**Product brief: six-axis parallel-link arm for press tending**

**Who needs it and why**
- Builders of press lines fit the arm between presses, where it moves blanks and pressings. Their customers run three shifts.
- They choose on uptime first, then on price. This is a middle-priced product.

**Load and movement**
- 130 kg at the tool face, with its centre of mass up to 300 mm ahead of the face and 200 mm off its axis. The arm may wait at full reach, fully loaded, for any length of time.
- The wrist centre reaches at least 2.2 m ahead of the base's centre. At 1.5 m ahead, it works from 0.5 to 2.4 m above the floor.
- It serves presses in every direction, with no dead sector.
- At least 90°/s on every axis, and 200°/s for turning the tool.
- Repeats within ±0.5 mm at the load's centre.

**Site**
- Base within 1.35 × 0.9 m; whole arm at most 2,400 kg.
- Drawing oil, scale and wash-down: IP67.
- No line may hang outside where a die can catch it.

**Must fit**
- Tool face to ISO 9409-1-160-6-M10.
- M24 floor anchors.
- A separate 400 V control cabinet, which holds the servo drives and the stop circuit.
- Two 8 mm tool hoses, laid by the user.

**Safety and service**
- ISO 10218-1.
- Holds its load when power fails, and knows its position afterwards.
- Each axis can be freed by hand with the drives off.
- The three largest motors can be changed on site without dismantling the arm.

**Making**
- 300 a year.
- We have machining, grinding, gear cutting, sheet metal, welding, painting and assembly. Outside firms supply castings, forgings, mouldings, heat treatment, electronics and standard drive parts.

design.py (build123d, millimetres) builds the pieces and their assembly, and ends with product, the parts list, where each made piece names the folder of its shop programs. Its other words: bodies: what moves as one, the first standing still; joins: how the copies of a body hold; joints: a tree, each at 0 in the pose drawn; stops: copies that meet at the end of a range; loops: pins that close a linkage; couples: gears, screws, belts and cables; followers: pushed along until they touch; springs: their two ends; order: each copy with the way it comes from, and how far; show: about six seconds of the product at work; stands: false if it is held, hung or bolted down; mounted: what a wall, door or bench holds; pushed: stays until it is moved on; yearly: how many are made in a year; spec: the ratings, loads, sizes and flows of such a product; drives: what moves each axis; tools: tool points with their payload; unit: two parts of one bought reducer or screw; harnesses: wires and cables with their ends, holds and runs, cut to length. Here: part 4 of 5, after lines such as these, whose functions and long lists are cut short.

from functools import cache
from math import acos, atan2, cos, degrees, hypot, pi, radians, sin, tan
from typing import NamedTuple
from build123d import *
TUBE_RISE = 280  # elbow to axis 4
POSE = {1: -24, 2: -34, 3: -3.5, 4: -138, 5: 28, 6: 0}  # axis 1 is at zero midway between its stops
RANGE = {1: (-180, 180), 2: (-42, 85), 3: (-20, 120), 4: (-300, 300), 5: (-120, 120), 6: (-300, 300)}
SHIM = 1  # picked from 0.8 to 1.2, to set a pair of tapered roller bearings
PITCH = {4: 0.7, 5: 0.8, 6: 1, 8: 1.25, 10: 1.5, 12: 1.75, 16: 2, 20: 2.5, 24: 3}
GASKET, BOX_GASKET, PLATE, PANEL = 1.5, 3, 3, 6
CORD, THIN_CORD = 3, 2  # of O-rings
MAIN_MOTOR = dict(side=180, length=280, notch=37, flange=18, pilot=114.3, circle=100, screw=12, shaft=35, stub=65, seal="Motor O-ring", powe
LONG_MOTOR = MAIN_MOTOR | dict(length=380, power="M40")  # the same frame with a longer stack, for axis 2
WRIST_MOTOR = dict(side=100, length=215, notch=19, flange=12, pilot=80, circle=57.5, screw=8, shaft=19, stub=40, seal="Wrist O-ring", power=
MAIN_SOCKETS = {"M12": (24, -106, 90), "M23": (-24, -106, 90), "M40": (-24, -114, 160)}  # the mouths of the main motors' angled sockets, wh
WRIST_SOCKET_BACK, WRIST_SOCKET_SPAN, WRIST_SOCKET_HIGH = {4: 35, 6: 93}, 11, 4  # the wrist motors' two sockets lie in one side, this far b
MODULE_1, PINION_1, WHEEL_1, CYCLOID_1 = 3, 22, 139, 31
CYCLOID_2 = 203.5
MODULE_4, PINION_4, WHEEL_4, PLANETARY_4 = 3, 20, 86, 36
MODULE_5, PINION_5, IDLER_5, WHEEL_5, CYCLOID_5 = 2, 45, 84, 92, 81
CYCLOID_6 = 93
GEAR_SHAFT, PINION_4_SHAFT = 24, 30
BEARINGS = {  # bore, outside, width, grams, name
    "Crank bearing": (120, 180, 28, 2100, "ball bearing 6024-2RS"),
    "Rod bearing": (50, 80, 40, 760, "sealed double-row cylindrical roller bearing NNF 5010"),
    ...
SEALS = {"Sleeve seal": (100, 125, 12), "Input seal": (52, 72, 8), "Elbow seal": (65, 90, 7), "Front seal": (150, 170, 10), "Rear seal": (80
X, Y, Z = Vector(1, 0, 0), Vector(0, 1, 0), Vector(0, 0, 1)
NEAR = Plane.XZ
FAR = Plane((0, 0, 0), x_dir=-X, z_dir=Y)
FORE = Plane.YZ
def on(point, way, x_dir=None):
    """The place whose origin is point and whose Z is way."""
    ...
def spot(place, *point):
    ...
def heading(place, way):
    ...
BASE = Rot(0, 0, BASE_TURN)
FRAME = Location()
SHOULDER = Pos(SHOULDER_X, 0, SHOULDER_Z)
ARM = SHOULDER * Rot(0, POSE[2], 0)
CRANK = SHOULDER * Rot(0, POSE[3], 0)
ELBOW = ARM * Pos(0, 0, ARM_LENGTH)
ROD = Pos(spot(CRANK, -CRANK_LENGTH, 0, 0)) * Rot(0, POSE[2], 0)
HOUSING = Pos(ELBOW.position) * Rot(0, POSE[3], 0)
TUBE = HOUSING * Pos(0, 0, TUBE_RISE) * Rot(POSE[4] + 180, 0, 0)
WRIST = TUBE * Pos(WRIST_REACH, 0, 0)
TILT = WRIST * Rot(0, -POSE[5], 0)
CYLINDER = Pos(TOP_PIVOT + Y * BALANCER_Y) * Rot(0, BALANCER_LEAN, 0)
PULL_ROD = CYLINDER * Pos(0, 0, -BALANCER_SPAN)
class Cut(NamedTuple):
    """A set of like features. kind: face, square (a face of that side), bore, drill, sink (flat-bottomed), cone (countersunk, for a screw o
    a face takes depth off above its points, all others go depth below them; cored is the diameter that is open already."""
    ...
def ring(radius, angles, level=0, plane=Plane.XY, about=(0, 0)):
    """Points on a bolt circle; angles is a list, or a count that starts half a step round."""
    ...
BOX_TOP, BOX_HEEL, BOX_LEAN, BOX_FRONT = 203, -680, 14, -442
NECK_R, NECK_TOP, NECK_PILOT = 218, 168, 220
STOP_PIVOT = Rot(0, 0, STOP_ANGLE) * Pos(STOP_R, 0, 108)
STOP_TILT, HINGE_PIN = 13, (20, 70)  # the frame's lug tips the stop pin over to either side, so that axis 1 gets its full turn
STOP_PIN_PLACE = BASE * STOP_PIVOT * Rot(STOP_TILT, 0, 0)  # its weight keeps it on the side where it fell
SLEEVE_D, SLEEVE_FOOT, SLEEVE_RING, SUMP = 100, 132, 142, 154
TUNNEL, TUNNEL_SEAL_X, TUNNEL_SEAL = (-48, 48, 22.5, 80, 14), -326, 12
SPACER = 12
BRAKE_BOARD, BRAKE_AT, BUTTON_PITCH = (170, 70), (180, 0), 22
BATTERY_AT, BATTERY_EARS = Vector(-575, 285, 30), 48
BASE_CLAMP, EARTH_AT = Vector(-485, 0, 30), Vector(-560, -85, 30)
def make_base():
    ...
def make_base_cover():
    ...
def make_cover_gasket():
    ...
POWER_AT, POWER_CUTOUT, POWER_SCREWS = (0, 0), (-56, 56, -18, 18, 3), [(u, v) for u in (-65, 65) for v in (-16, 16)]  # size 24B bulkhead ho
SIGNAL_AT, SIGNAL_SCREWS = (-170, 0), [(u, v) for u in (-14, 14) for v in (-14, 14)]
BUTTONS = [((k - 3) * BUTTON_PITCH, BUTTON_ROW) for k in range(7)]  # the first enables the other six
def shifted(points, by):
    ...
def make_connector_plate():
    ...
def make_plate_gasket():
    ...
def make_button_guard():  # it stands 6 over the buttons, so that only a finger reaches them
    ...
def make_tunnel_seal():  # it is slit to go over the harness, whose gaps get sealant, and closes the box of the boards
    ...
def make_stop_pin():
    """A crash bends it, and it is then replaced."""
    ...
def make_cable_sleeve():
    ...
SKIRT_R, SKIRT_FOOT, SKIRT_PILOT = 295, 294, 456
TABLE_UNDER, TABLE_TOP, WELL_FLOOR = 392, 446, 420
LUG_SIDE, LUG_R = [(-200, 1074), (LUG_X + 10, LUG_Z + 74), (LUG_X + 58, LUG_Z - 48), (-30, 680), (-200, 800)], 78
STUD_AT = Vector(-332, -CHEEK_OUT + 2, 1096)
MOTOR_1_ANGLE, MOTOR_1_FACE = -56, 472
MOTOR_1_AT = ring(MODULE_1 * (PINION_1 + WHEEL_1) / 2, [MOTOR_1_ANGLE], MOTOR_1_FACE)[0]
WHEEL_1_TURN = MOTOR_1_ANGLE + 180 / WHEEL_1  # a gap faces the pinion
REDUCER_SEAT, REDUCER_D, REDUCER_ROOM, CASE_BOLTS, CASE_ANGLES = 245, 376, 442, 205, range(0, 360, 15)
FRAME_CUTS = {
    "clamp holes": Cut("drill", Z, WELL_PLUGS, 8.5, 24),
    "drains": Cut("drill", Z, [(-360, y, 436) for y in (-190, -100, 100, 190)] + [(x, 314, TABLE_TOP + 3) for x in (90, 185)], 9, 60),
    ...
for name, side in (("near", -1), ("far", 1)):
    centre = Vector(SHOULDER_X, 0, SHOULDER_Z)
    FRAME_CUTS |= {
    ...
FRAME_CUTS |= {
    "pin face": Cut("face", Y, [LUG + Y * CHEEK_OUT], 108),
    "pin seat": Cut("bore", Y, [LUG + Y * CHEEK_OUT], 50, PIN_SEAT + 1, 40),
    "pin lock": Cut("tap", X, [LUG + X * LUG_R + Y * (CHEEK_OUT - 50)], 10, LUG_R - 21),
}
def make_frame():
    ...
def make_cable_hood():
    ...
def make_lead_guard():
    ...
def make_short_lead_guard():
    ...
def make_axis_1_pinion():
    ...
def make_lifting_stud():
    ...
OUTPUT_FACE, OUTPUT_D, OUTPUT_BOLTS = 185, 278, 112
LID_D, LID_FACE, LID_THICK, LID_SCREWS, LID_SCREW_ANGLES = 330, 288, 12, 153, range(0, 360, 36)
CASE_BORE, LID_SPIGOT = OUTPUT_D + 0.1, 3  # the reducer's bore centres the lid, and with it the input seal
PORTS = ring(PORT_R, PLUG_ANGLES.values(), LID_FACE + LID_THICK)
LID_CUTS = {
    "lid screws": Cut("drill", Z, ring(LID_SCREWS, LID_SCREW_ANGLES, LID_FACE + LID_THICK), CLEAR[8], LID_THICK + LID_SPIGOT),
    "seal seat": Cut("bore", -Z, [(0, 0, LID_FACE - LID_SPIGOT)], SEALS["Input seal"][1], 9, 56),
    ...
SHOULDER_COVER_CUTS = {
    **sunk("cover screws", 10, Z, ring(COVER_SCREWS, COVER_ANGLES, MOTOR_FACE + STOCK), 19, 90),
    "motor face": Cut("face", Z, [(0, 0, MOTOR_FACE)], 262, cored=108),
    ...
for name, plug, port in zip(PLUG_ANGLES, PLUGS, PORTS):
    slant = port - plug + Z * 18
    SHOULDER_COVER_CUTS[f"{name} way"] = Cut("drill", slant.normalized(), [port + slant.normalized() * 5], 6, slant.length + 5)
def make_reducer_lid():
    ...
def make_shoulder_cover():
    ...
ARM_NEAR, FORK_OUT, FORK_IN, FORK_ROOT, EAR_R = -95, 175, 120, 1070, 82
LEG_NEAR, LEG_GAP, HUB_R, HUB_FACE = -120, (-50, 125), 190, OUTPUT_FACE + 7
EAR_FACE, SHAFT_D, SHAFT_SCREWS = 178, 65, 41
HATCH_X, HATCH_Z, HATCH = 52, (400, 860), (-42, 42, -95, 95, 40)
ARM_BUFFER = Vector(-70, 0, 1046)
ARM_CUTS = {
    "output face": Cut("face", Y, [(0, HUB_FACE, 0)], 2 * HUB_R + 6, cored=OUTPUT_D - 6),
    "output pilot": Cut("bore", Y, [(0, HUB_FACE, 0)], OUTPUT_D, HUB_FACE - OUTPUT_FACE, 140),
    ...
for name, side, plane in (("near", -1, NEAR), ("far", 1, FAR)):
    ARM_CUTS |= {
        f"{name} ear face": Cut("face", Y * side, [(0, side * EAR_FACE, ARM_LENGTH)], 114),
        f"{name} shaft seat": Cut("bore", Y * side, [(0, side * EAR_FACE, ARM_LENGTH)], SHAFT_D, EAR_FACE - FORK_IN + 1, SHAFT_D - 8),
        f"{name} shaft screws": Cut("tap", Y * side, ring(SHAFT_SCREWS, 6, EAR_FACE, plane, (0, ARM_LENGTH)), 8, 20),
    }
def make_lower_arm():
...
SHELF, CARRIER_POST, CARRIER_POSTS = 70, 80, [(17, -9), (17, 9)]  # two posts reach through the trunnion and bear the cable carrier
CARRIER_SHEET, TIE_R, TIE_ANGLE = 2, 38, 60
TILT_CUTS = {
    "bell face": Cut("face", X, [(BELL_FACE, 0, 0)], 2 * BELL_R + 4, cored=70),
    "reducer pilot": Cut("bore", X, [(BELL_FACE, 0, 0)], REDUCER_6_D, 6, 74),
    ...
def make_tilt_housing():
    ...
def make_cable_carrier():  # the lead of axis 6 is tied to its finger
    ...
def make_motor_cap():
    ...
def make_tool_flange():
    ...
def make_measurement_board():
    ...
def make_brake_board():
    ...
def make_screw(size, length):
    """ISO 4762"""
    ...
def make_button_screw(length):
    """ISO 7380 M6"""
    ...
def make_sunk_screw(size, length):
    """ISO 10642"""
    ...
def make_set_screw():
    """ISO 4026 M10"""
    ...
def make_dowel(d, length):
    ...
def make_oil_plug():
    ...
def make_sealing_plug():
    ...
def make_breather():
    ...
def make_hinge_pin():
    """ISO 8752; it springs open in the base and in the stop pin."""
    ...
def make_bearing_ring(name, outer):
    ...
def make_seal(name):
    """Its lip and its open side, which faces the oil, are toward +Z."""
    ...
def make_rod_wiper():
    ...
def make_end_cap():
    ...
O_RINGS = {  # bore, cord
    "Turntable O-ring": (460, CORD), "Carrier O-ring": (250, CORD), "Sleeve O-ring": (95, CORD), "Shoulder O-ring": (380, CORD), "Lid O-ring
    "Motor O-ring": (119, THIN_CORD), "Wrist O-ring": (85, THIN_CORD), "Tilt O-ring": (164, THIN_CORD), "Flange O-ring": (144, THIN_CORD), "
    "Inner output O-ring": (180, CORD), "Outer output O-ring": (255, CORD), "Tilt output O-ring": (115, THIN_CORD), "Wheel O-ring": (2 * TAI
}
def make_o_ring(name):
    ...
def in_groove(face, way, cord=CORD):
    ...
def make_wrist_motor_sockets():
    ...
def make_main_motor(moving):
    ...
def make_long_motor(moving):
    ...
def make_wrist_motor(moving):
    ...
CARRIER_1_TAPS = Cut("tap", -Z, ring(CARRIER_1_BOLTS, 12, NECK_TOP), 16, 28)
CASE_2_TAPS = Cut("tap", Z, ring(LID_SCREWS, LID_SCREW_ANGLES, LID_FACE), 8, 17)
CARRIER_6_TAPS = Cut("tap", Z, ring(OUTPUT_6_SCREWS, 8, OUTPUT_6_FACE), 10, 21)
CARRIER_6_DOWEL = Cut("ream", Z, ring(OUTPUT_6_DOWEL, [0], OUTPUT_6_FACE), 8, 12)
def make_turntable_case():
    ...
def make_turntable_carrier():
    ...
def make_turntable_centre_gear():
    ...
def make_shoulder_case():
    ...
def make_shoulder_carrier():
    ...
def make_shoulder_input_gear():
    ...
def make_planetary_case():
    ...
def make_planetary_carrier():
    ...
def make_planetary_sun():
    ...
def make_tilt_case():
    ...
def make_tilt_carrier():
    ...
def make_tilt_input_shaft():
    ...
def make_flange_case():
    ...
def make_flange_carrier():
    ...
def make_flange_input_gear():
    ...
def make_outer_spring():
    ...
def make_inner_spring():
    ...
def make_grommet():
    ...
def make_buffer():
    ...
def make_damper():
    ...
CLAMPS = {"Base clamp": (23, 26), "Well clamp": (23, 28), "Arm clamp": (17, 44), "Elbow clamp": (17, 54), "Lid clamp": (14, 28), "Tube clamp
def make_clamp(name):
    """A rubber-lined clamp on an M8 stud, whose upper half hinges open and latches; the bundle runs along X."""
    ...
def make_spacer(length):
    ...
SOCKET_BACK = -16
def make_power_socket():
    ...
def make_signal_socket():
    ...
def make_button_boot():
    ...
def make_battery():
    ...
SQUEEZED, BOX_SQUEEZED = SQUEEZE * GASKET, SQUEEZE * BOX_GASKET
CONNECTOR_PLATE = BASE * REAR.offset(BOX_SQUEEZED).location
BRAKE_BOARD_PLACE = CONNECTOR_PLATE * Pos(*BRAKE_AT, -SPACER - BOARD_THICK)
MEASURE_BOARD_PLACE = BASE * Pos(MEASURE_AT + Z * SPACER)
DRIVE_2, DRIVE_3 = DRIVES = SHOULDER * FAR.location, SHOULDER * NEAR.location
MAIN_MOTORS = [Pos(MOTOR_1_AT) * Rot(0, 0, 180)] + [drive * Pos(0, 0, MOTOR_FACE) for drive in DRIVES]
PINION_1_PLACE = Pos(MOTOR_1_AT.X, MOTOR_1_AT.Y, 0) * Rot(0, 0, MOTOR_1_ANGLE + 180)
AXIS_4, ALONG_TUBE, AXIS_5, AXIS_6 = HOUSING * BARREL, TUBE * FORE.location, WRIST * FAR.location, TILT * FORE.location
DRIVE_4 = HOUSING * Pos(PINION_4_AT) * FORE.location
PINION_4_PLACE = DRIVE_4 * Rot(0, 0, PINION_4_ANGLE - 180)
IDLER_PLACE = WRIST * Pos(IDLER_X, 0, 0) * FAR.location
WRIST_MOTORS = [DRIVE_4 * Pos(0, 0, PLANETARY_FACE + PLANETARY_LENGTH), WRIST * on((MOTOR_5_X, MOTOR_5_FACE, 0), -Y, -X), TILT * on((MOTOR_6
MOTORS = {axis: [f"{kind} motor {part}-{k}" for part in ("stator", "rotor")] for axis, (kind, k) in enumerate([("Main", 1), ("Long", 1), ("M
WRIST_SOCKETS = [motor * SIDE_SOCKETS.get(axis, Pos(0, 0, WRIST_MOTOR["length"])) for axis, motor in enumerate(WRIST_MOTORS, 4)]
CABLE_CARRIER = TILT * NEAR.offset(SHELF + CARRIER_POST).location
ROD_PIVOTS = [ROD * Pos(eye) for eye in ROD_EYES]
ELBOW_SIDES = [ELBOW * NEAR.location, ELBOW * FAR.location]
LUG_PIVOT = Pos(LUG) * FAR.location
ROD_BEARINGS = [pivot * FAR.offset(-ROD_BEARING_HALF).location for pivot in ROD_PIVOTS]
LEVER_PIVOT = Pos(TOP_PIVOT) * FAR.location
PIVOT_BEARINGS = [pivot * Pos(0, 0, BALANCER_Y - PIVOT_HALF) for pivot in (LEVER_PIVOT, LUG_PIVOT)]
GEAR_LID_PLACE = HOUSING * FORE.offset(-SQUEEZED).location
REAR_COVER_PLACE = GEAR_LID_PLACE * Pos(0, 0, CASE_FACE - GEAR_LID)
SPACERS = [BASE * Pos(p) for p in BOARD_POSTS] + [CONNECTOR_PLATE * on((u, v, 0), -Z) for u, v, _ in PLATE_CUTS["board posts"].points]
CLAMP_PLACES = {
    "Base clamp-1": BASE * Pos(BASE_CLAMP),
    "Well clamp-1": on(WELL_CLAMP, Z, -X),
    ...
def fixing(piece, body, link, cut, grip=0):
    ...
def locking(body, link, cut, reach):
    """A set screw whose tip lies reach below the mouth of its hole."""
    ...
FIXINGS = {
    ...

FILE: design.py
    "near shaft": fixing("Screw M8x20", "lower arm", ARM, ARM_CUTS["near shaft screws"], SHIM + 3.5),
    "far shaft": fixing("Screw M8x60", "lower arm", ARM, ARM_CUTS["far shaft screws"], LEVER_TOP - EAR_FACE),
    "upper end washer": fixing("Screw M10x25", "lower arm", LEVER_PIVOT, PIN_CUTS["outer screw"], END_WASHER),
    "lower end washer": fixing("Screw M10x25", "frame", LUG_PIVOT, PIN_CUTS["outer screw"], END_WASHER),
    "balancer pin": locking("frame", FRAME, FRAME_CUTS["pin lock"], LUG_R - PIN_D / 2),
    "crank pin": locking("crank", CRANK, CRANK_CUTS["set screw"], CRANK_CUTS["set screw"].depth - 4 + PIN_GROOVE),
    "tail pin": locking("upper arm", HOUSING, HOUSING_CUTS["set screw"], HOUSING_CUTS["set screw"].depth - 4 + PIN_GROOVE),
    "can breathers": fixing("Breather", "balancer", CYLINDER, JACK_CUTS["jacking holes"]),
    **{name: fixing("Button screw M6x16", "balancer", CYLINDER, cut, CAN_D / 2 - CAN_SPIGOT) for name, cut in CAN_CAP_CUTS.items()},
    "seal ring": fixing("Screw M6x20", "upper arm", HOUSING, HOUSING_CUTS["ring screws"], 8),
    "motor 4": fixing("Screw M8x140", "upper arm", HOUSING, HOUSING_CUTS["motor screws"], PLANETARY_LENGTH + WRIST_MOTOR["flange"]),
    "lid dowels": fixing("Dowel", "upper arm", HOUSING, HOUSING_CUTS["dowels"], -11),
    "gear lid": fixing("Screw M6x20", "upper arm", HOUSING, HOUSING_CUTS["lid screws"], SQUEEZED + GEAR_LID),
    "rear cover": fixing("Screw M6x40", "upper arm", HOUSING, HOUSING_CUTS["cover screws"], SQUEEZED + GEAR_LID + 19),
    "rear breather": fixing("Breather", "upper arm", REAR_COVER_PLACE, REAR_COVER_CUTS["breather"]),
    "front hatch": fixing("Button screw M6x12", "upper arm", HOUSING, HOUSING_CUTS["front screws"], PLATE),
    "gear case plug": fixing("Oil plug", "upper arm", HOUSING, HOUSING_CUTS["oil plug"]),
    "vent plug": fixing("Sealing plug", "upper arm", HOUSING, HOUSING_CUTS["vent"], -7),
    "gear case drain": fixing("Sealing plug", "upper arm", GEAR_LID_PLACE, GEAR_LID_CUTS["drain plug"]),
    "wheel dowel": fixing("Dowel", "tube", ALONG_TUBE, TUBE_CUTS["dowel"], -11),
    "gauge pin": fixing("Dowel", "tube", ALONG_TUBE, TUBE_CUTS["gauge pin"], -12),
    "wheel 4": fixing("Screw M8x35", "tube", ALONG_TUBE, TUBE_CUTS["wheel screws"], 21),
    "collar dowel": fixing("Dowel", "tube", ALONG_TUBE, TUBE_CUTS["collar dowel"], -11),
    "collar": fixing("Screw M12x40", "tube", ALONG_TUBE, TUBE_CUTS["collar screws"], 20),
    "wrist dowel": fixing("Dowel", "tube", ALONG_TUBE, EXTENDER_CUTS["wrist dowel"], -11),
    "wrist": fixing("Screw M12x30", "tube", WRIST, WRIST_CUTS["foot screws"], 12),
    "guard": fixing("Screw M6x20", "tube", ALONG_TUBE, Cut("tap", -X, [(-GUARD_SEAT, 0, z) for z in GUARD_POSTS], 6), 6),
    "case 5": fixing("Screw M8x25", "tube", WRIST, WRIST_CUTS["case screws"], 12),
    "motor 5": fixing("Screw M8x30", "tube", WRIST, WRIST_CUTS["motor screws"], WRIST_MOTOR["flange"]),
    "trunnion": fixing("Sunk screw M6x16", "tube", WRIST, WRIST_CUTS["trunnion screws"], 7),
    "cable cover": fixing("Screw M6x16", "tube", WRIST, WRIST_CUTS["cable cover screws"], SQUEEZED + 5),
    "gear cover": fixing("Button screw M6x16", "tube", WRIST, WRIST_CUTS["gear cover screws"], SQUEEZED + GEAR_COVER),
    "wrist plug": fixing("Oil plug", "tube", WRIST, WRIST_CUTS["oil plug"]),
    "output 5": fixing("Screw M10x70", "tilt", TILT, TILT_CUTS["output bolts"], 54),
    "motor 6": fixing("Screw M8x30", "tilt", TILT, TILT_CUTS["motor screws"], WRIST_MOTOR["flange"]),
    "case 6": fixing("Screw M8x30", "tilt", TILT, TILT_CUTS["case screws"], 14),
    "axis 6 plug": fixing("Sealing plug", "tilt", TILT, TILT_CUTS["oil plug"], -1),
    "motor cap": fixing("Screw M5x16", "tilt", TILT, TILT_CUTS["cap screws"], 6),
    "cable carrier": fixing("Screw M4x8", "tilt", TILT, TILT_CUTS["carrier posts"], CARRIER_POST + CARRIER_SHEET),
    "tool flange": fixing("Screw M10x30", "flange", AXIS_6, CARRIER_6_TAPS, 13),
    "flange dowel": fixing("Dowel", "flange", AXIS_6, CARRIER_6_DOWEL, -10),
}
for axis, side, drive in ((2, "far", DRIVE_2), (3, "near", DRIVE_3)):
    FIXINGS |= {
        f"case {axis}": fixing("Screw M12x50", "frame", FRAME, FRAME_CUTS[f"{side} case screws"], 25),
        f"lid {axis}": fixing("Screw M8x25", "frame", drive, CASE_2_TAPS, LID_THICK),
        f"cover {axis}": fixing("Screw M10x80", "frame", drive, LID_CUTS["cover screws"], 69),
        f"motor {axis}": fixing("Screw M12x40", "frame", drive, SHOULDER_COVER_CUTS["motor screws"], MAIN_MOTOR["flange"]),
        f"plugs {axis}": fixing("Oil plug", "frame", drive, SHOULDER_COVER_CUTS["plugs"]),
        f"lead guard {axis}": fixing("Button screw M6x12", "frame", drive, SHOULDER_COVER_CUTS["lead guard screws"], PLATE),
    }


def places_of(piece):
    return [place for one in FIXINGS.values() if one.piece == piece for place in one.places]


def copies_of(name):
    """The copies' names in one set of fixings."""
    piece, _, places = FIXINGS[name]
    before = sum(len(FIXINGS[other].places) for other in list(FIXINGS)[: list(FIXINGS).index(name)] if FIXINGS[other].piece == piece)
    return [f"{piece}-{before + k + 1}" for k in range(len(places))]


# ---------------------------------------------------------------- wiring
LINK_NETS = ["+24V", "LINK_A", "PTC0", "GND", "LINK_B", "PTC6"]  # J1 of the measurement board
BRAKE_NETS = ["+24V_BRAKE", "RELEASE", "0V_BRAKE", "0V_BRAKE"]  # J1 of the brake board
PHASE_AMPS = {1: 18, 2: 23, 3: 18, 4: 5, 5: 5, 6: 5}
PHASE_MM2 = {1: 4, 2: 6, 3: 4, 4: 0.75, 5: 0.75, 6: 0.75}
BRAKE_AMPS = {1: 0.9, 2: 1, 3: 0.9, 4: 0.5, 5: 0.5, 6: 0.5}
JACKET_D = {0.75: 6.4, 4: 10.2, 6: 11.6}  # of a servo cable, whose brake pair lies in the gaps between its four cores
RESOLVER_PLUGS = {"J2": (1, 2), "J3": (3, 4), "J6": (5, 6)}  # of the measurement board, and their axes


def resolver_pins(axis):
    """Pin and net of one resolver, its thermistor and its screen; the thermistors lie in series."""
    second = (axis - 1) % 2
    nets = ["EXC", f"SIN{axis}", f"COS{axis}", f"PTC{axis - 1}", "GND", "MID", "MID", f"PTC{axis}"]
    return dict(zip([1 + 5 * second + row + k for row in (0, 9) for k in range(4)], nets)) | {5 + 9 * second: "SCREEN"}


def brake_pins(axis):
    """Pin and net of one brake on J2 of the brake board."""
    return {axis: f"BRAKE{axis}", axis + 6: "0V_BRAKE"}


def led(link, *points):
    return [spot(link, *p) for p in points]


def socket(copy, by, link, at, out, row, **more):
    return {"on": copy, "by": by, "at": spot(link, *at), "out": heading(link, out), "row": heading(link, row), **more}


def cable(kind, start, end, cores):
    return {"kind": kind, "from": start, "to": end, "cores": [[net, str(a), str(b), colour, amps] for net, a, b, colour, amps in cores]}


def power_cores(axis):
    """Net, section, colour and amps of what runs to one motor's power plug, in the order of its pins."""
    phases = [(f"{net}{axis}", PHASE_MM2[axis], colour, PHASE_AMPS[axis] * (net != "PE")) for net, colour in PHASES.items()]
    brake = [(net, 0.5 if axis < 4 else 0.25, colour, BRAKE_AMPS[axis]) for net, colour in zip(brake_pins(axis).values(), ("red", "blue"))]
    return [*phases, (f"SCREEN{axis}", 0.5, DRAIN, 0), *brake]


def loose_cores(axis, starts, end, first=1):
    return [[net, start, f"{end}.{k}", f"{size} mm2 PTFE 600 V {colour.replace(DRAIN, 'clear')}", amps] for k, (start, (net, size, colour, amps)) in enumerate(zip(starts, power_cores(axis)), first)]


def servo_cable(axis, start, first, end):
    cores = [(net, first + k, k + 1, colour if colour == DRAIN else f"{colour} {size} mm2", amps) for k, (net, size, colour, amps) in enumerate(power_cores(axis))]
    return cable(f"6x{PHASE_MM2[axis]} screened PTFE 600 V robot cable", start, end, cores) | {"d": JACKET_D[PHASE_MM2[axis]]}


def resolver_cable(axis, start, pins, end):
    return cable("8x0.08 screened twisted-pair PTFE robot cable", start, end, [(*core, 0.03) for core in zip(resolver_pins(axis).values(), pins, SIGNAL_PINS, [*PAIRED, DRAIN])])


STRADDLE = 27  # the two cables of a shoulder motor pass on either side of the drain's rib, between the reducer's screws
COLOURS, DRAIN = ["white", "brown", "green", "yellow", "grey", "pink", "blue", "red"], "screen"
PAIRED = COLOURS[::2] + COLOURS[1::2]  # DIN 47100 twists each colour with the next, so each winding, and the thermistor, gets a pair of its own
PHASES = {"U": "black", "V": "brown", "W": "grey", "PE": "green-yellow"}
POWER_PINS, SIGNAL_PINS, POLES = range(1, 8), range(1, 10), {"M12": 12, "M17": 7, "M23": 8, "M40": 8}
MODULE_PITCH, MODULE_PINS = 16, {"U": (-4, -11), "V": (-4, 0), "W": (-4, 11), "PE": (4, -6), "S": (4, 6)}  # the power socket has a module of crimp contacts for each motor
INSERT = {f"{pin}{axis}": ((axis - 3.5) * MODULE_PITCH + u, v) for axis in RANGE for pin, (u, v) in MODULE_PINS.items()} | {"PE": (51, 0)}
ENDS = {
    "power": socket("Power socket-1", "ferrule", CONNECTOR_PLATE, (*POWER_AT, PANEL + SOCKET_BACK), -Z, X, amps=40,
                    pins={pin: spot(CONNECTOR_PLATE * Pos(*POWER_AT), *p, PANEL + SOCKET_BACK) for pin, p in INSERT.items()}),
    "earth": socket(copies_of("earth")[0], "ring M6", BASE, EARTH_AT, -X, Z),
    "brakes": {"board": "Brake board-1", "ref": "J2"},
    **{ref: {"board": "Measurement board-1", "ref": ref, "keyed": "coding pin and label"} for ref in RESOLVER_PLUGS},
}

# Axis 1 twists the harness by 180 degrees each way on 460, or 390 a metre; it is clamped untwisted at the middle of the range. No servo cable bears that, so their jackets end
# on the frame, in sealed shrink boots, and only their cores (545 a metre for the thickest) and the thin resolver cables (436) go down the sleeve, loose in a braid.
JACKET_ENDS = {1: (MOTOR_1_AT + (24, 178, -44), Y), **{axis: (spot(drive, -STRADDLE, -270, 255), heading(drive, (0, -5, -2))) for axis, drive in enumerate(DRIVES, 2)}, 4: (Vector(-200, 0, 538), X)}
ENDS |= {f"jacket {k}": {"by": "strip", "body": "frame", "at": at, "along": along} for k, (at, along) in JACKET_ENDS.items()}
CABLES, WIRES = [], [["PE", "power.PE", "earth.1", "4 mm2 green-yellow"]]
for axis, place in enumerate(MAIN_MOTORS + WRIST_SOCKETS, 1):
    motor = LONG_MOTOR if axis == 2 else MAIN_MOTOR if axis < 4 else WRIST_MOTOR
    for end, plug, side in ((f"motor {axis}", motor["power"], -1), (f"resolver {axis}", "M12", 1)):
        by, more = f"{plug} {POLES[plug]}", {"keyed": "label, and a length that reaches one motor only"}
        if axis < 4:
            ENDS[end] = socket(MOTORS[axis][0], by, place, MAIN_SOCKETS[plug], -Z, X, **more, fitted_in_place=axis > 1 and side < 0)  # crimped contacts pass the grommet, and then click into the shell
        else:
            more |= {4: {"exit": heading(HOUSING, X)}, 5: {"exit": heading(WRIST, -X), "after": "@wrist"}, 6: {}}[axis]
            ENDS[end] = socket(f"Wrist motor sockets-{axis - 3}", by, place, (0, side * WRIST_SOCKET_SPAN, WRIST_SOCKET_HIGH), Z, Y, **more)
    board = next(ref for ref, axes in RESOLVER_PLUGS.items() if axis in axes)
    jacket, first = f"jacket {min(axis, 4)}", 1 + len(POWER_PINS) * max(axis - 4, 0)  # the three cables of the upper arm end in one boot
    WIRES += loose_cores(axis, [f"power.{pin}{axis}" for pin in MODULE_PINS] + [f"brakes.{pin}" for pin in brake_pins(axis)], jacket, first)
    CABLES += [servo_cable(axis, jacket, first, f"motor {axis}"), resolver_cable(axis, board, resolver_pins(axis), f"resolver {axis}")]

# The lead of the axis 6 motor has potted plugs. It plugs in under the wrist's cable cover, rolls there in a loop round axis 5, and is tied to the tilting side before it passes the trunnion.
LEAD_ENDS, LEAD_LEVEL = {}, CHEEK_FLOOR - CLAMPS["Wrist clamp"][1]
for end, plug, z in (("motor 6", "power", 2 * WRIST_SOCKET_SPAN - LOOP_R), ("resolver 6", "signal", -LOOP_R)):
    pair = {"by": ENDS[end]["by"], "body": "tube", "at": spot(WRIST, -258, LEAD_LEVEL, z), "row": heading(WRIST, Z)}
    LEAD_ENDS |= {end: ENDS[end], plug: {**pair, "out": heading(WRIST, X), "mates": f"Arm.{end}"}}
    ENDS[end] = {**pair, "out": heading(WRIST, -X), "mates": f"Axis 6 lead.{plug}", "after": "@wrist", "keyed": "coding pin and label"}


def tied(*via):
    return {"via": list(via), "cover": "ties"}


def braided(*via):
    return {"via": list(via), "cover": "braid"}


def cheek_way(drive):
    """From the well's clamp round the stop block into the cheek's pocket."""
    side = heading(drive, Z).Y
    return [Vector(x, side * y, z) for x, y, z in ((-168, 36, 525), (-135, 72, 498), (-88, 112, 480), (-86, 210, 480), (-150, 250, 474), (-230, 250, 480))]


def cover_way(drive, plug):
    """Through the shoulder cover's notch and grommet to one plug of its motor."""
    u, v, _ = MAIN_SOCKETS[plug]
    wide = STRADDLE * u / abs(u)
    return led(drive, (wide, -218, 282), (wide, -170, 308), (u, -122, 340), (u, v, 380))


def wrist_way(z, *last):
    """From the tube through the wrist's window to a plug under its cable cover."""
    return led(WRIST, (-470, -8, 0), (-405, -55, z), *last)


RUNS = [
    tied("power", 225, "Base clamp-1"),
    ["power", 195, *led(BASE, (-650, -25, 95), (-625, -75, 45)), "earth"],
    tied("brakes", 320, *led(BASE, (-620, -150, 80), (-570, -30, 62)), "Base clamp-1"),
    ["J2", 285, *led(BASE, (-619, 100, 118), (-600, 35, 95), (-545, 5, 62)), "Base clamp-1"],
    ["J3", 325, *led(BASE, (-619, 108, 135), (-600, 30, 110), (-545, 5, 68)), "Base clamp-1"],
    ["J6", 385, *led(BASE, (-619, 116, 150), (-604, 25, 125), (-548, 2, 72)), "Base clamp-1"],
    braided("Base clamp-1", 1070, *led(BASE, (-300, 0, 50), (-110, 0, 40), (-14, 0, 68), (8, 0, 160), (4, 0, 375)), Vector(-22, 0, 470), Vector(-42, 0, 528), "Well clamp-1"),
    braided("Well clamp-1", 605, *led(FRAME, (-180, 30, 515), (-150, 60, 465), (-70, 82, 440), (20, 150, 436), (128, 70, 438)), "jacket 1"),
    ["jacket 1", 117, "motor 1"],
    ["Well clamp-1", 660, *led(FRAME, (-176, 18, 505), (-140, 45, 455), (-60, 76, 434), (20, 125, 430), (96, 60, 432), (111, -45, 445)), "resolver 1"],
    braided("Well clamp-1", 540, *cheek_way(DRIVE_2), "jacket 2"),
    ["jacket 2", 300, *cover_way(DRIVE_2, LONG_MOTOR["power"]), "motor 2"],
    ["Well clamp-1", 860, *cheek_way(DRIVE_2), spot(DRIVE_2, STRADDLE, -280, 252), *cover_way(DRIVE_2, "M12"), "resolver 2"],
    braided("Well clamp-1", 580, *cheek_way(DRIVE_3), "jacket 3"),
    ["jacket 3", 255, *cover_way(DRIVE_3, MAIN_MOTOR["power"]), "motor 3"],
    ["Well clamp-1", 820, *cheek_way(DRIVE_3), spot(DRIVE_3, STRADDLE, -280, 252), *cover_way(DRIVE_3, "M12"), "resolver 3"],
    braided("Well clamp-1", 76, "jacket 4"),
    ["jacket 4", 115, "Arm clamp-1"],
    ["Arm clamp-1", 605, SHOULDER.position, "Arm clamp-2"],
    tied("Arm clamp-2", 610, "Arm clamp-3"),
    ["Arm clamp-3", 555, spot(ELBOW, 0, 40, 0), "Elbow clamp-1"],
    ["Elbow clamp-1", 105, "motor 4"],
    ["Elbow clamp-1", 120, "resolver 4"],
    tied("Elbow clamp-1", 435, *led(HOUSING, (-45, 66, 128), (-110, 82, 120), (-290, *CABLE_WAY)), "Lid clamp-1"),
    ["Lid clamp-1", 1380, *led(TUBE, (-320, 0, 0), (-200, 0, 0), (400, 0, 0)), "Tube clamp-1"],
    ["Tube clamp-1", 320, *wrist_way(14, (-368, -115, 12)), "motor 5"],
    ["Tube clamp-1", 310, *wrist_way(2, (-362, -104, -6)), "resolver 5"],
    ["Tube clamp-1", 350, *wrist_way(-6, (-384, -112, -10), (-350, -144, -30)), "motor 6"],
    ["Tube clamp-1", 360, *wrist_way(-16, (-376, -105, -19), (-336, -142, -50)), "resolver 6"],
]
HOLDS = {copy: {"by": copy, "at": spot(place, 0, 0, CLAMPS[copy[:-2]][1]), "along": heading(place, X)} for copy, place in CLAMP_PLACES.items()}
TIE = CABLE_CARRIER * Rot(0, 0, TIE_ANGLE) * Pos(TIE_R, 0, CARRIER_SHEET + CLAMPS["Wrist clamp"][0] / 2)
LEAD_HOLDS = {copy: HOLDS.pop(copy) for copy in CLAMP_PLACES if copy.startswith("Wrist")} | {"tie": {"tie": "Cable carrier-1", "at": TIE.position, "along": heading(TIE, (-1, 4, 0))}}
LEAD_RUNS = [
    ["power", 50, "Wrist clamp-1"],
    ["signal", 54, "Wrist clamp-1"],
    braided("Wrist clamp-1", 121, "Wrist clamp-2", 303, *[spot(WRIST, p) for p in ring(LOOP_R + 6, (-90, -45, 0, 45, 90), -LEAD_LEVEL - 4, NEAR)], "Wrist clamp-3"),
    braided("Wrist clamp-3", 400, *led(WRIST, *[(x, LEAD_LEVEL - 6, z) for x, z in ((-95, 52), (-118, 10), (-85, -32), (0, -38), (38, 0))]), "tie"),
    braided("tie", 78, *led(TILT, (2, -154, 22), (-6, -136, 12)), "motor 6"),
    ["tie", 107, *led(TILT, (-8, -150, 22), (-12, -128, -2)), "resolver 6"],
]
LINK_PINS = {str(k + 1): spot(CONNECTOR_PLATE, p) for k, p in enumerate(ring(7, len(LINK_NETS + BRAKE_NETS), PANEL + SOCKET_BACK, about=SIGNAL_AT))}

# The controller stands in a cabinet of its own; its stop buttons and contactors cut the motor phases and RELEASE, so that all brakes close. It fuses each rail.
#   400 V, 23 A (60 peak), 2 x 18 A (50 peak) and 3 x 5 A (14 peak): drive units - power socket - cores through axis 1 - one screened servo cable to each motor, with its earth; the base has an earth wire of its own
#   24 V, 4.3 A: brake supply and RELEASE - signal socket - brake board (a diode, a MOSFET and a clamp for each brake) - one pair to each brake, in the servo cable
#   24 V, 0.3 A, and RS-485: signal socket - measurement board (5 V, 3.6 V battery) - one screened cable to each resolver and thermistor
HARNESSES = [
    {"name": "Arm", "after": "@extender", "ends": ENDS, "holds": HOLDS, "runs": RUNS, "cables": CABLES, "wires": WIRES},
    {"name": "Axis 6 lead", "after": copies_of("cable carrier")[-1], "ends": LEAD_ENDS, "holds": LEAD_HOLDS, "runs": LEAD_RUNS,
     "wires": loose_cores(6, [f"power.{k}" for k in POWER_PINS], "motor 6"), "cables": [resolver_cable(6, "signal", SIGNAL_PINS, "resolver 6")]},
    {"name": "Link", "after": "@connector plate",
     "ends": {"socket": socket("Signal socket-1", "solder", CONNECTOR_PLATE, (*SIGNAL_AT, PANEL + SOCKET_BACK), -Z, X, pins=LINK_PINS),
              "link": {"board": "Measurement board-1", "ref": "J1"}, "supply": {"board": "Brake board-1", "ref": "J1"}},
     "runs": [{"via": ["socket", 210, *led(BASE, (-560, 188, 110)), "link"], "cover": "twisted"},
              {"via": ["socket", 625, *led(BASE, (-655, 130, 160), (-655, -190, 160), (-640, -232, 110)), "supply"], "cover": "braid"}],
     "wires": [[net, f"socket.{k}", f"link.{k}", f"0.25 mm2 {COLOURS[k - 1]}", 0.3] for k, net in enumerate(LINK_NETS, 1)]
     + [[net, f"socket.{len(LINK_NETS) + k}", f"supply.{k}", f"0.75 mm2 {colour}", 4.3] for k, (net, colour) in enumerate(zip(BRAKE_NETS, ("red", "orange", "blue", "blue")), 1)]},
    {"name": "Battery", "after": "Measurement board-1",
     "ends": {"cell": socket("Battery-1", "lead", BASE * Pos(BATTERY_AT), (-25, -19, 32), -Y, X, pitch=3), "board": {"board": "Measurement board-1", "ref": "J4"}},
     "runs": [["cell", 80, *led(BASE, (-615, 232, 78)), "board"]],
     "wires": [["VBAT", "cell.1", "board.1", "AWG24 red", 0.01], ["GND", "cell.2", "board.2", "AWG24 black", 0.01]]},
]


if __name__ == "__main__":
    assembly = Compound(children=[
        BASE * make_base(),  # Base-1
        BASE * Pos(0, 0, BOX_TOP - 0.1 * BOX_GASKET) * make_cover_gasket(),  # Cover gasket-1
        BASE * Pos(0, 0, BOX_TOP + BOX_SQUEEZED) * make_base_cover(),  # Base cover-1
        CONNECTOR_PLATE * Pos(0, 0, -0.9 * BOX_GASKET) * make_plate_gasket(),  # Plate gasket-1
        CONNECTOR_PLATE * make_connector_plate(),  # Connector plate-1
        CONNECTOR_PLATE * Pos(*POWER_AT, PANEL) * make_power_socket(),  # Power socket-1
        CONNECTOR_PLATE * Pos(*SIGNAL_AT, PANEL) * make_signal_socket(),  # Signal socket-1
        *[CONNECTOR_PLATE * Pos(p) * make_button_boot() for p in shifted(BUTTONS, BRAKE_AT)],  # Button boot
        CONNECTOR_PLATE * Pos(*BRAKE_AT, PANEL) * make_button_guard(),  # Button guard-1
        *[place * make_spacer(SPACER) for place in SPACERS],  # Spacer
        MEASURE_BOARD_PLACE * make_measurement_board(),  # Measurement board-1

        BRAKE_BOARD_PLACE * make_brake_board(),  # Brake board-1
        BASE * Pos(BATTERY_AT) * make_battery(),  # Battery-1
        STOP_PIN_PLACE * make_stop_pin(),  # Stop pin-1
        BASE * STOP_PIVOT * on((-HINGE_PIN[1] / 2, 0, 0), X, Z) * make_hinge_pin(),  # Hinge pin-1
        BASE * FORE.offset(TUNNEL_SEAL_X).location * make_tunnel_seal(),  # Tunnel seal-1
        BASE * make_cable_sleeve(),  # Cable sleeve-1
        Pos(0, 0, SLEEVE_RING) * make_o_ring("Sleeve O-ring"),  # Sleeve O-ring-1
        in_groove(NECK_TOP, -1) * make_o_ring("Carrier O-ring"),  # Carrier O-ring-1
        BASE * make_turntable_carrier(),  # Turntable carrier-1
        FRAME * make_turntable_case(),  # Turntable case-1
        Rot(0, 0, WHEEL_1_TURN) * make_turntable_centre_gear(),  # Turntable centre gear-1
        in_groove(SKIRT_FOOT, 1) * make_o_ring("Turntable O-ring"),  # Turntable O-ring-1
        FRAME * make_frame(),  # Frame-1
        on((0, 0, WELL_FLOOR), -Z) * make_seal("Sleeve seal"),  # Sleeve seal-1
        Pos(0, 0, WELL_FLOOR) * make_cable_hood(),  # Cable hood-1
        MAIN_MOTORS[0] * make_short_lead_guard(),  # Short lead guard-1
        *[place * make_lead_guard() for place in MAIN_MOTORS[1:]],  # Lead guard
        on(STUD_AT, -Y) * make_lifting_stud(),  # Lifting stud-1
        FRAME_CUTS["sync pin"].places(-25)[0] * make_dowel(16, 50),  # Calibration pin-1
        *[seat * make_damper() for seat in DAMPERS.values()],  # Damper
        PINION_1_PLACE * make_axis_1_pinion(),  # Axis 1 pinion-1
        *[place * make_main_motor(False) for place in MAIN_MOTORS[::2]],  # Main motor stator
        *[place * make_main_motor(True) for place in [PINION_1_PLACE * Pos(0, 0, MOTOR_1_FACE), MAIN_MOTORS[2]]],  # Main motor rotor
        MAIN_MOTORS[1] * make_long_motor(False),  # Long motor stator-1
        MAIN_MOTORS[1] * make_long_motor(True),  # Long motor rotor-1
        MAIN_MOTORS[0] * in_groove(0, -1, THIN_CORD) * make_o_ring("Motor O-ring"),  # Motor O-ring-1
        *[drive * make_shoulder_case() for drive in DRIVES],  # Shoulder case
        DRIVE_2 * Rot(0, 0, POSE[2]) * make_shoulder_carrier(),  # Shoulder carrier-1
        DRIVE_3 * Rot(0, 0, -POSE[3]) * make_shoulder_carrier(),  # Shoulder carrier-2
        *[drive * make_shoulder_input_gear() for drive in DRIVES],  # Shoulder input gear
        *[drive * in_groove(REDUCER_SEAT, -1) * make_o_ring("Shoulder O-ring") for drive in DRIVES],  # Shoulder O-ring
        *[drive * in_groove(LID_FACE, 1) * make_o_ring("Lid O-ring") for drive in DRIVES],  # Lid O-ring
        *[drive * in_groove(OUTPUT_FACE, -1) * make_o_ring("Inner output O-ring") for drive in DRIVES],  # Inner output O-ring
        *[drive * in_groove(OUTPUT_FACE, -1) * make_o_ring("Outer output O-ring") for drive in DRIVES],  # Outer output O-ring
        *[drive * make_reducer_lid() for drive in DRIVES],  # Reducer lid
        *[drive * on((0, 0, LID_FACE - LID_SPIGOT + LID_CUTS["seal seat"].depth), -Z) * make_seal("Input seal") for drive in DRIVES],  # Input seal
        *[drive * Pos(port) * in_groove(0, 1) * make_o_ring("Port O-ring") for drive in DRIVES for port in PORTS],  # Port O-ring
        *[drive * make_shoulder_cover() for drive in DRIVES],  # Shoulder cover
        ARM * make_lower_arm(),  # Lower arm-1
        *[ARM * Pos(HATCH_X, FORK_OUT, z) * FAR.location * make_arm_hatch() for z in HATCH_Z],  # Arm hatch
        ARM * on(ARM_BUFFER, -X) * make_buffer(),  # Buffer-1
        DRIVE_2 * Pos(0, 0, LEG_NEAR) * make_bearing_ring("Crank bearing", False),  # Crank bearing inner-1
        DRIVE_2 * Pos(0, 0, LEG_NEAR) * make_bearing_ring("Crank bearing", True),  # Crank bearing outer-1
        CRANK * make_crank(),  # Crank-1
        ROD * make_parallel_rod(),  # Parallel rod-1
        *[place * make_bearing_ring("Rod bearing", False) for place in ROD_BEARINGS],  # Rod bearing inner
        *[place * make_bearing_ring("Rod bearing", True) for place in ROD_BEARINGS],  # Rod bearing outer
        *[place * make_bearing_ring("Pivot bearing", False) for place in PIVOT_BEARINGS],  # Pivot bearing inner
        *[place * make_bearing_ring("Pivot bearing", True) for place in PIVOT_BEARINGS],  # Pivot bearing outer
        *[pivot * FAR.location * make_rod_pin() for pivot in ROD_PIVOTS],  # Rod pin
        *[pivot * NEAR.location * make_thrust_washer() for pivot in ROD_PIVOTS],  # Thrust washer
        *[pivot * FAR.location * make_cover_washer() for pivot in ROD_PIVOTS],  # Cover washer
        ELBOW_SIDES[0] * make_elbow_shaft(),  # Elbow shaft-1
        ELBOW_SIDES[0] * Pos(0, 0, SHAFT_TOP) * make_elbow_cap(),  # Elbow cap-1
        ELBOW_SIDES[1] * make_balancer_shaft(),  # Balancer shaft-1
        ELBOW_SIDES[1] * make_balancer_lever(),  # Balancer lever-1
        ARM * ARM_CUTS["lever dowel"].places(-17)[0] * make_dowel(8, 60),  # Lever dowel-1
        LEVER_PIVOT * make_lever_pin(),  # Lever pin-1
        *[side * Pos(0, 0, ELBOW_BEARING) * make_bearing_ring("Elbow bearing", False) for side in ELBOW_SIDES],  # Elbow bearing inner
        *[side * Pos(0, 0, ELBOW_BEARING) * make_bearing_ring("Elbow bearing", True) for side in ELBOW_SIDES],  # Elbow bearing outer
        *[side * Pos(0, 0, ELBOW_BEARING + 32) * make_seal("Elbow seal") for side in ELBOW_SIDES],  # Elbow seal
        *[side * Pos(0, 0, ELBOW_BEARING - END_CAP[1] - 1) * make_end_cap() for side in ELBOW_SIDES],  # End cap
        *[side * Pos(0, 0, EAR_FACE) * make_elbow_shim() for side in ELBOW_SIDES],  # Elbow shim
        LUG_PIVOT * make_balancer_pin(),  # Balancer pin-1
        *[place * Pos(0, 0, 2 * PIVOT_HALF) * make_end_washer() for place in PIVOT_BEARINGS],  # End washer
        CYLINDER * make_balancer_tube(),  # Balancer tube-1
        CYLINDER * make_balancer_end_wall(),  # Balancer end wall-1
        CYLINDER * Pos(0, 0, CAN_FOOT) * make_rod_wiper(),  # Rod wiper-1
        CYLINDER * make_balancer_cap(),  # Balancer cap-1
        CYLINDER * make_guide_tube(),  # Guide tube-1
        CYLINDER * make_guide_bush(),  # Guide bush-1
        CYLINDER * make_guide_ring(),  # Guide ring-1
        CYLINDER * Pos(0, 0, SPRING_SEAT) * make_outer_spring(),  # Outer spring-1
        CYLINDER * Pos(0, 0, SPRING_SEAT) * make_inner_spring(),  # Inner spring-1
        PULL_ROD * make_piston(),  # Piston-1
        PULL_ROD * make_piston_bush(),  # Piston bush-1
        PULL_ROD * make_pull_rod(),  # Pull rod-1
        PULL_ROD * make_rod_plug(),  # Rod plug-1
        *[place * make_rod_eye() for place in (PULL_ROD, CYLINDER * Rot(0, 180, 0))],  # Rod eye
        HOUSING * make_arm_housing(),  # Arm housing-1
        HOUSING * FORE.offset(HOUSING_FRONT).location * make_front_hatch(),  # Front hatch-1
        GEAR_LID_PLACE * Pos(0, 0, CASE_FACE - 0.1 * GASKET) * make_gear_lid_gasket(),  # Gear lid gasket-1
        GEAR_LID_PLACE * make_gear_lid(),  # Gear lid-1
        REAR_COVER_PLACE * make_rear_cover(),  # Rear cover-1
        AXIS_4 * make_seal_ring(),  # Seal ring-1
        AXIS_4 * Pos(0, 0, RING_GROOVE) * make_o_ring("Barrel O-ring"),  # Barrel O-ring-1
        AXIS_4 * on((0, 0, RING_TOP - 1), -Z) * make_seal("Front seal"),  # Front seal-1
        GEAR_LID_PLACE * Pos(0, TUBE_RISE, CASE_FACE - GEAR_LID) * make_seal("Rear seal"),  # Rear seal-1
        AXIS_4 * Pos(0, 0, FRONT_BEARING) * make_bearing_ring("Front bearing", False),  # Front bearing inner-1
        AXIS_4 * Pos(0, 0, FRONT_BEARING) * make_bearing_ring("Front bearing", True),  # Front bearing outer-1
        AXIS_4 * Pos(0, 0, GEAR_FLOOR) * make_bearing_ring("Rear bearing", False),  # Rear bearing inner-1
        AXIS_4 * Pos(0, 0, GEAR_FLOOR) * make_bearing_ring("Rear bearing", True),  # Rear bearing outer-1
        DRIVE_4 * make_planetary_case(),  # Planetary case-1
        PINION_4_PLACE * make_planetary_carrier(),  # Planetary carrier-1
        DRIVE_4 * Rot(0, 0, 180) * make_planetary_sun(),  # Planetary sun-1
        PINION_4_PLACE * make_axis_4_pinion(),  # Axis 4 pinion-1
        AXIS_4 * Rot(0, 0, WHEEL_4_TURN) * make_axis_4_wheel(),  # Axis 4 wheel-1
        AXIS_4 * Pos(0, 0, (TAIL_GLAND_FLOOR + TUBE_TAIL - SHIM) / 2) * make_o_ring("Wheel O-ring"),  # Wheel O-ring-1
        AXIS_4 * Pos(0, 0, TUBE_TAIL - SHIM) * Rot(0, 0, WHEEL_4_TURN) * make_wheel_shim(),  # Wheel shim-1
        *[place * in_groove(0, -1, THIN_CORD) * make_o_ring("Wrist O-ring") for place in [*WRIST_MOTORS, DRIVE_4 * Pos(0, 0, PLANETARY_FACE)]],  # Wrist O-ring
        *[place * make_wrist_motor(False) for place in WRIST_MOTORS],  # Wrist motor stator
        *[place * make_wrist_motor_sockets() for place in WRIST_SOCKETS],  # Wrist motor sockets
        *[place * Rot(0, 0, 180) * make_wrist_motor(True) for place in WRIST_MOTORS],  # Wrist motor rotor
        ALONG_TUBE * make_arm_tube(),  # Arm tube-1
        ALONG_TUBE * make_arm_extender(),  # Arm extender-1
        ALONG_TUBE * make_cable_guard(),  # Cable guard-1
        WRIST * make_wrist_housing(),  # Wrist housing-1
        WRIST * NEAR.offset(-CABLE_FACE - 0.1 * GASKET).location * make_cable_cover_gasket(),  # Cable cover gasket-1
        WRIST * NEAR.offset(SQUEEZED - CABLE_FACE).location * make_wrist_cable_cover(),  # Wrist cable cover-1
        WRIST * NEAR.offset(-GEAR_FACE - 0.9 * GASKET).location * make_gear_cover_gasket(),  # Gear cover gasket-1
        WRIST * NEAR.offset(-GEAR_FACE - SQUEEZED - GEAR_COVER).location * make_wrist_gear_cover(),  # Wrist gear cover-1
        WRIST * on((MOTOR_5_X, 0, 0), Y, X) * make_axis_5_pinion(),  # Axis 5 pinion-1
        IDLER_PLACE * Rot(0, 0, 180 / IDLER_5) * make_axis_5_idler(),  # Axis 5 idler-1
        IDLER_PLACE * make_idler_pin(),  # Idler pin-1
        IDLER_PLACE * Pos(0, 0, GEARS_5[0] + 3) * make_bearing_ring("Idler bearing", False),  # Idler bearing inner-1
        IDLER_PLACE * Pos(0, 0, GEARS_5[0] + 3) * make_bearing_ring("Idler bearing", True),  # Idler bearing outer-1
        AXIS_5 * make_axis_5_wheel(),  # Axis 5 wheel-1
        AXIS_5 * make_tilt_case(),  # Tilt case-1
        AXIS_5 * in_groove(REDUCER_5_SEAT, -1, THIN_CORD) * make_o_ring("Tilt O-ring"),  # Tilt O-ring-1
        TILT * FAR.location * make_tilt_carrier(),  # Tilt carrier-1
        AXIS_5 * in_groove(OUTPUT_5_FACE, -1, THIN_CORD) * make_o_ring("Tilt output O-ring"),  # Tilt output O-ring-1
        AXIS_5 * make_tilt_input_shaft(),  # Tilt input shaft-1
        WRIST * NEAR.location * make_wrist_trunnion(),  # Wrist trunnion-1
        WRIST * NEAR.offset(TILT_BEARING).location * make_bearing_ring("Tilt bearing", False),  # Tilt bearing inner-1
        WRIST * NEAR.offset(TILT_BEARING).location * make_bearing_ring("Tilt bearing", True),  # Tilt bearing outer-1
        TILT * make_tilt_housing(),  # Tilt housing-1
        TILT * on((TILT_BACK, 0, 0), -X, Y) * make_motor_cap(),  # Motor cap-1
        AXIS_6 * make_flange_case(),  # Flange case-1
        AXIS_6 * in_groove(BELL_FACE, -1, THIN_CORD) * make_o_ring("Flange O-ring"),  # Flange O-ring-1
        AXIS_6 * make_flange_carrier(),  # Flange carrier-1
        AXIS_6 * make_flange_input_gear(),  # Flange input gear-1
        AXIS_6 * make_tool_flange(),  # Tool flange-1
        CLAMP_PLACES["Base clamp-1"] * make_clamp("Base clamp"),  # Base clamp-1
        CLAMP_PLACES["Well clamp-1"] * make_clamp("Well clamp"),  # Well clamp-1
        *[CLAMP_PLACES[f"Arm clamp-{k}"] * make_clamp("Arm clamp") for k in (1, 2, 3)],  # Arm clamp
        CLAMP_PLACES["Elbow clamp-1"] * make_clamp("Elbow clamp"),  # Elbow clamp-1
        CLAMP_PLACES["Lid clamp-1"] * make_clamp("Lid clamp"),  # Lid clamp-1
        CLAMP_PLACES["Tube clamp-1"] * make_clamp("Tube clamp"),  # Tube clamp-1
        *[CLAMP_PLACES[f"Wrist clamp-{k}"] * make_clamp("Wrist clamp") for k in (1, 2, 3)],  # Wrist clamp
        *[TILT * place * make_spacer(CARRIER_POST) for place in TILT_CUTS["carrier posts"].places()],  # Carrier post
        CABLE_CARRIER * make_cable_carrier(),  # Cable carrier-1
        *[drive * place * make_grommet() for drive in DRIVES for place in SHOULDER_COVER_CUTS["cable holes"].places()],  # Grommet
        *[place * make_oil_plug() for place in places_of("Oil plug")],  # Oil plug
        *[place * make_sealing_plug() for place in places_of("Sealing plug")],  # Sealing plug
        *[place * make_breather() for place in places_of("Breather")],  # Breather
        *[place * make_dowel(8, 20) for place in places_of("Dowel")],  # Dowel
        *[place * make_set_screw() for place in places_of("Set screw")],  # Set screw
        *[place * make_button_screw(12) for place in places_of("Button screw M6x12")],  # Button screw M6x12
        *[place * make_button_screw(16) for place in places_of("Button screw M6x16")],  # Button screw M6x16
        *[place * make_sunk_screw(5, 16) for place in places_of("Sunk screw M5x16")],  # Sunk screw M5x16
        *[place * make_sunk_screw(6, 16) for place in places_of("Sunk screw M6x16")],  # Sunk screw M6x16
        *[place * make_screw(4, 8) for place in places_of("Screw M4x8")],  # Screw M4x8
        *[place * make_screw(4, 10) for place in places_of("Screw M4x10")],  # Screw M4x10
        *[place * make_screw(4, 16) for place in places_of("Screw M4x16")],  # Screw M4x16
        *[place * make_screw(5, 16) for place in places_of("Screw M5x16")],  # Screw M5x16
        *[place * make_screw(6, 16) for place in places_of("Screw M6x16")],  # Screw M6x16
        *[place * make_screw(6, 20) for place in places_of("Screw M6x20")],  # Screw M6x20
        *[place * make_screw(6, 40) for place in places_of("Screw M6x40")],  # Screw M6x40
        *[place * make_screw(8, 20) for place in places_of("Screw M8x20")],  # Screw M8x20
        *[place * make_screw(8, 25) for place in places_of("Screw M8x25")],  # Screw M8x25
        *[place * make_screw(8, 30) for place in places_of("Screw M8x30")],  # Screw M8x30
        *[place * make_screw(8, 35) for place in places_of("Screw M8x35")],  # Screw M8x35
        *[place * make_screw(8, 60) for place in places_of("Screw M8x60")],  # Screw M8x60
        *[place * make_screw(8, 140) for place in places_of("Screw M8x140")],  # Screw M8x140
        *[place * make_screw(10, 25) for place in places_of("Screw M10x25")],  # Screw M10x25
        *[place * make_screw(10, 30) for place in places_of("Screw M10x30")],  # Screw M10x30
        *[place * make_screw(10, 70) for place in places_of("Screw M10x70")],  # Screw M10x70
        *[place * make_screw(10, 80) for place in places_of("Screw M10x80")],  # Screw M10x80
        *[place * make_screw(12, 30) for place in places_of("Screw M12x30")],  # Screw M12x30
        *[place * make_screw(12, 40) for place in places_of("Screw M12x40")],  # Screw M12x40
        *[place * make_screw(12, 50) for place in places_of("Screw M12x50")],  # Screw M12x50
        *[place * make_screw(12, 60) for place in places_of("Screw M12x60")],  # Screw M12x60
        *[place * make_screw(16, 70) for place in places_of("Screw M16x70")],  # Screw M16x70
        *[place * make_screw(16, 110) for place in places_of("Screw M16x110")],  # Screw M16x110
    ])


def stud(d, length):
    return [{"male": True, "d": d, "pitch": PITCH[d], "from": [0, 0, 0], "to": [0, 0, -length]}]


def bought(name, grams, finish="steel", material="steel", **more):
    return {"bought": name, "grams": grams, "finish": finish, "material": material, **more}


def rings(bearing, number=1):
    return [f"{bearing} inner-{number}", f"{bearing} outer-{number}"]


def put(copies, link, way, travel):
    return {"put": [copies] if isinstance(copies, str) else copies, "from": heading(link, way), "travel": travel}


def fix(name, clear=60):
    length = FIXINGS[name].piece.rpartition("x")[2]
    return put(copies_of(name), FIXINGS[name].places[0], Z, clear + (int(length) if length.isdigit() else 0))


def fix_from_round(name, link):
    """Each screw comes in from the side, toward the link's Z axis."""
    return [{"put": [copy], "path": [heading(place, Z * 80), heading(link, spot(link.inverse(), place.position).project_to_plane(Plane.XY))]} for copy, place in zip(copies_of(name), FIXINGS[name].places)]


def group(name, first, *steps):
    return {"group": name, "steps": [{"put": [first] if isinstance(first, str) else first}, *steps]}


def hinge(name, carrier, moves, link, way, **more):
    return {"name": name, "type": "hinge", "on": carrier, "moves": moves, "at": link.position, "axis": heading(link, way), **more}


def main_axis(number, carrier, moves, link, way, **more):
    return hinge(f"axis {number}", carrier, moves, link, way, range=[end - POSE[number] for end in RANGE[number]], **more)


def reducer_steps(axis, drive):
    k = axis - 1
    return [
        group(f"reducer {axis}", [f"Shoulder case-{k}", f"Shoulder carrier-{k}"], put([f"{name} O-ring-{k}" for name in ("Shoulder", "Inner output", "Outer output")], drive, -Z, 80), put(f"Lid O-ring-{k}", drive, Z, 100)),
        put(f"@reducer {axis}", drive, Z, 200), fix(f"case {axis}"),
    ]


def cover_steps(axis, drive):
    k = axis - 1
    return [
        group(f"lid {axis}", f"Reducer lid-{k}", put(f"Input seal-{k}", drive, -Z, 30)),
        put(f"@lid {axis}", drive, Z, 120), fix(f"lid {axis}"), put([f"Port O-ring-{3 * k - j}" for j in range(3)], drive, Z, 120),
        put(f"Shoulder cover-{k}", drive, Z, 120), fix(f"cover {axis}"), fix(f"plugs {axis}"), put([f"Grommet-{2 * k - j}" for j in range(2)], drive, Z, 20),
    ]


def motor_steps(axis, travel, *fittings):
    """A motor gets its O-ring and its gear on the bench, and goes in with them."""
    place = (MAIN_MOTORS + WRIST_MOTORS)[axis - 1]
    bench = [put(copy, place, -Z, 80) for copy in fittings] + [fix("pinion 1")] * (axis == 1)
    return [group(f"motor {axis}", MOTORS[axis] + [f"Wrist motor sockets-{axis - 3}"] * (axis > 3), *bench), put(f"@motor {axis}", place, Z, travel), fix(f"motor {axis}")]


def move(seconds, *angles):
    return {"move": {f"axis {k}": angle - POSE[k] for k, angle in enumerate(angles, 1)}, "seconds": seconds}


PAINT, ARM_PAINT, DARK_PAINT = "#c6bcc2 paint", "#c0b4aa paint", "#4c4e5c paint"
IRON, CAST_ALUMINIUM, SHEET, SHAFT_STEEL, WELD_STEEL, GEAR_STEEL = "ductile iron", "aluminium A356", "steel DC01", "alloy steel 42CrMo4", "structural steel S355", "case-hardening steel 16MnCr5"
MADE = [
    (IRON, PAINT, ["Base", "Frame", "Shoulder cover", "Lower arm", "Crank", "Parallel rod"]),
    (IRON, ARM_PAINT, ["Arm housing", "Arm tube", "Arm extender", "Wrist housing", "Tilt housing"]),
    (IRON, DARK_PAINT, ["Rod eye"]),
    (CAST_ALUMINIUM, ARM_PAINT, ["Rear cover", "Cable guard", "Wrist cable cover", "Motor cap"]),
    ("aluminium 6061-T6", ARM_PAINT, ["Gear lid", "Wrist gear cover", "Elbow cap", "Seal ring"]),
    (SHEET, PAINT, ["Base cover", "Cable hood", "Arm hatch", "Lead guard", "Short lead guard"]),
    (SHEET, ARM_PAINT, ["Front hatch", "Cable carrier"]),
    (WELD_STEEL, PAINT, ["Connector plate", "Balancer lever", "Lever pin"]),
    ("aluminium 6061-T6", PAINT, ["Button guard"]),
    (WELD_STEEL, DARK_PAINT, ["Balancer tube", "Balancer end wall", "Balancer cap"]),
    (WELD_STEEL, "blackened steel", ["Guide tube", "Piston", "Rod plug", "Reducer lid", "End washer"]),
    (WELD_STEEL, "#4c4e5c chrome", ["Pull rod"]),
    (SHAFT_STEEL, "steel", ["Rod pin", "Elbow shaft", "Balancer shaft", "Balancer pin", "Idler pin", "Wrist trunnion"]),
    (SHAFT_STEEL, "nickel", ["Tool flange"]),
    (SHAFT_STEEL, "blackened steel", ["Stop pin"]),
    ("steel C45", "blackened steel", ["Cable sleeve", "Thrust washer", "Cover washer"]),
    ("steel C45", PAINT, ["Lifting stud"]),
    (GEAR_STEEL, "steel", ["Axis 1 pinion", "Axis 4 pinion", "Axis 4 wheel", "Axis 5 pinion", "Axis 5 idler", "Axis 5 wheel"]),
    ("phosphor bronze", "bronze", ["Guide ring", "Guide bush", "Piston bush"]),
    ("spring steel", "blackened steel", ["Outer spring", "Inner spring"]),
    ("rubber NBR", "black rubber", ["Cover gasket", "Plate gasket", "Gear lid gasket", "Gear cover gasket", "Cable cover gasket", "Tunnel seal"]),
    (SHEET, "steel", ["Elbow shim", "Wheel shim"]),
    ("FR4", "green plastic", ["Measurement board", "Brake board"]),
]
TURNTABLE = f"hollow cycloidal reducer, size 500C, {CYCLOID_1}:1, 4900 N m, with main bearings, oil seal and centre gear"
SHOULDER_REDUCER = f"cycloidal reducer, size 1000, {CYCLOID_2}:1, 9800 N m, 24500 N m peak, with main bearings, oil seal and input gear"
PLANETARY = f"two-stage planetary gearbox, size 100, {PLANETARY_4}:1, 260 N m, 600 N m peak, 3 arcmin, output shaft {PINION_4_SHAFT} on tapered roller bearings"
TILT_REDUCER = f"cycloidal reducer, size 100N, {CYCLOID_5}:1, 1100 N m, with main bearings, oil seal and input shaft"
FLANGE_REDUCER = f"cycloidal reducer, size 60N, {CYCLOID_6}:1, 600 N m, with main bearings, oil seal and input gear"
MAIN_SERVO = "AC servo motor 400 V 11 kW, 40 N m, 110 N m peak, 2.2 N m/A, field weakening from 2700 to 4500 rpm, IP67, with 24 V brake of 70 N m, shaft seal, resolver, thermistor and sealed round sockets"
LONG_SERVO = "AC servo motor 400 V 14.5 kW, 58 N m, 150 N m peak, 2.5 N m/A, field weakening from 2400 to 4500 rpm, IP67, with 24 V brake of 90 N m, shaft seal, resolver, thermistor and sealed round sockets"
WRIST_SERVO = "AC servo motor 400 V 2.4 kW, 7.5 N m, 20 N m peak, 4200 rpm at most, IP67, with 24 V brake of 11 N m, shaft seal, resolver, thermistor and sealed round sockets"
PIECES = {
    **{name: {"folder": name.lower().replace(" ", "_"), "material": material, "finish": finish} for material, finish, names in MADE for name in names},
    "Turntable case": bought(TURNTABLE, 56000, PAINT),
    "Turntable carrier": bought(TURNTABLE, 92000, threads=CARRIER_1_TAPS.threads()),
    "Turntable centre gear": bought(TURNTABLE, 24000),
    "Shoulder case": bought(SHOULDER_REDUCER, 40000, threads=CASE_2_TAPS.threads()),
    "Shoulder carrier": bought(SHOULDER_REDUCER, 42000),
    "Shoulder input gear": bought(SHOULDER_REDUCER, 1800),
    "Planetary case": bought(PLANETARY, 3900),
    "Planetary carrier": bought(PLANETARY, 2400),
    "Planetary sun": bought(PLANETARY, 120),
    "Tilt case": bought(TILT_REDUCER, 4200),
    "Tilt carrier": bought(TILT_REDUCER, 6500),
    "Tilt input shaft": bought(TILT_REDUCER, 260),
    "Flange case": bought(FLANGE_REDUCER, 3700),
    "Flange carrier": bought(FLANGE_REDUCER, 3800, threads=CARRIER_6_TAPS.threads()),
    "Flange input gear": bought(FLANGE_REDUCER, 230),
    "Main motor stator": bought(MAIN_SERVO, 21000, PAINT),
    "Main motor rotor": bought(MAIN_SERVO, 7000),
    "Long motor stator": bought(LONG_SERVO, 29000, PAINT),
    "Long motor rotor": bought(LONG_SERVO, 10000),
    "Wrist motor stator": bought(WRIST_SERVO, 6000, ARM_PAINT),
    "Wrist motor sockets": bought(WRIST_SERVO, 30, "nickel", "brass"),
    "Wrist motor rotor": bought(WRIST_SERVO, 2000),
    **{f"{name} {which}": bought(f"{label}, {d} x {outside} x {width}", grams / 2) for name, (d, outside, width, grams, label) in BEARINGS.items() for which in ("inner", "outer")},

    **{name: bought(f"radial shaft seal DIN 3760 {d} x {outside} x {width}", outside // 2, "black rubber", "rubber FKM") for name, (d, outside, width) in SEALS.items()},
    **{name: {"bought": f"ORING {bore}x{cord}", "material": "rubber FKM"} for name, (bore, cord) in O_RINGS.items()},
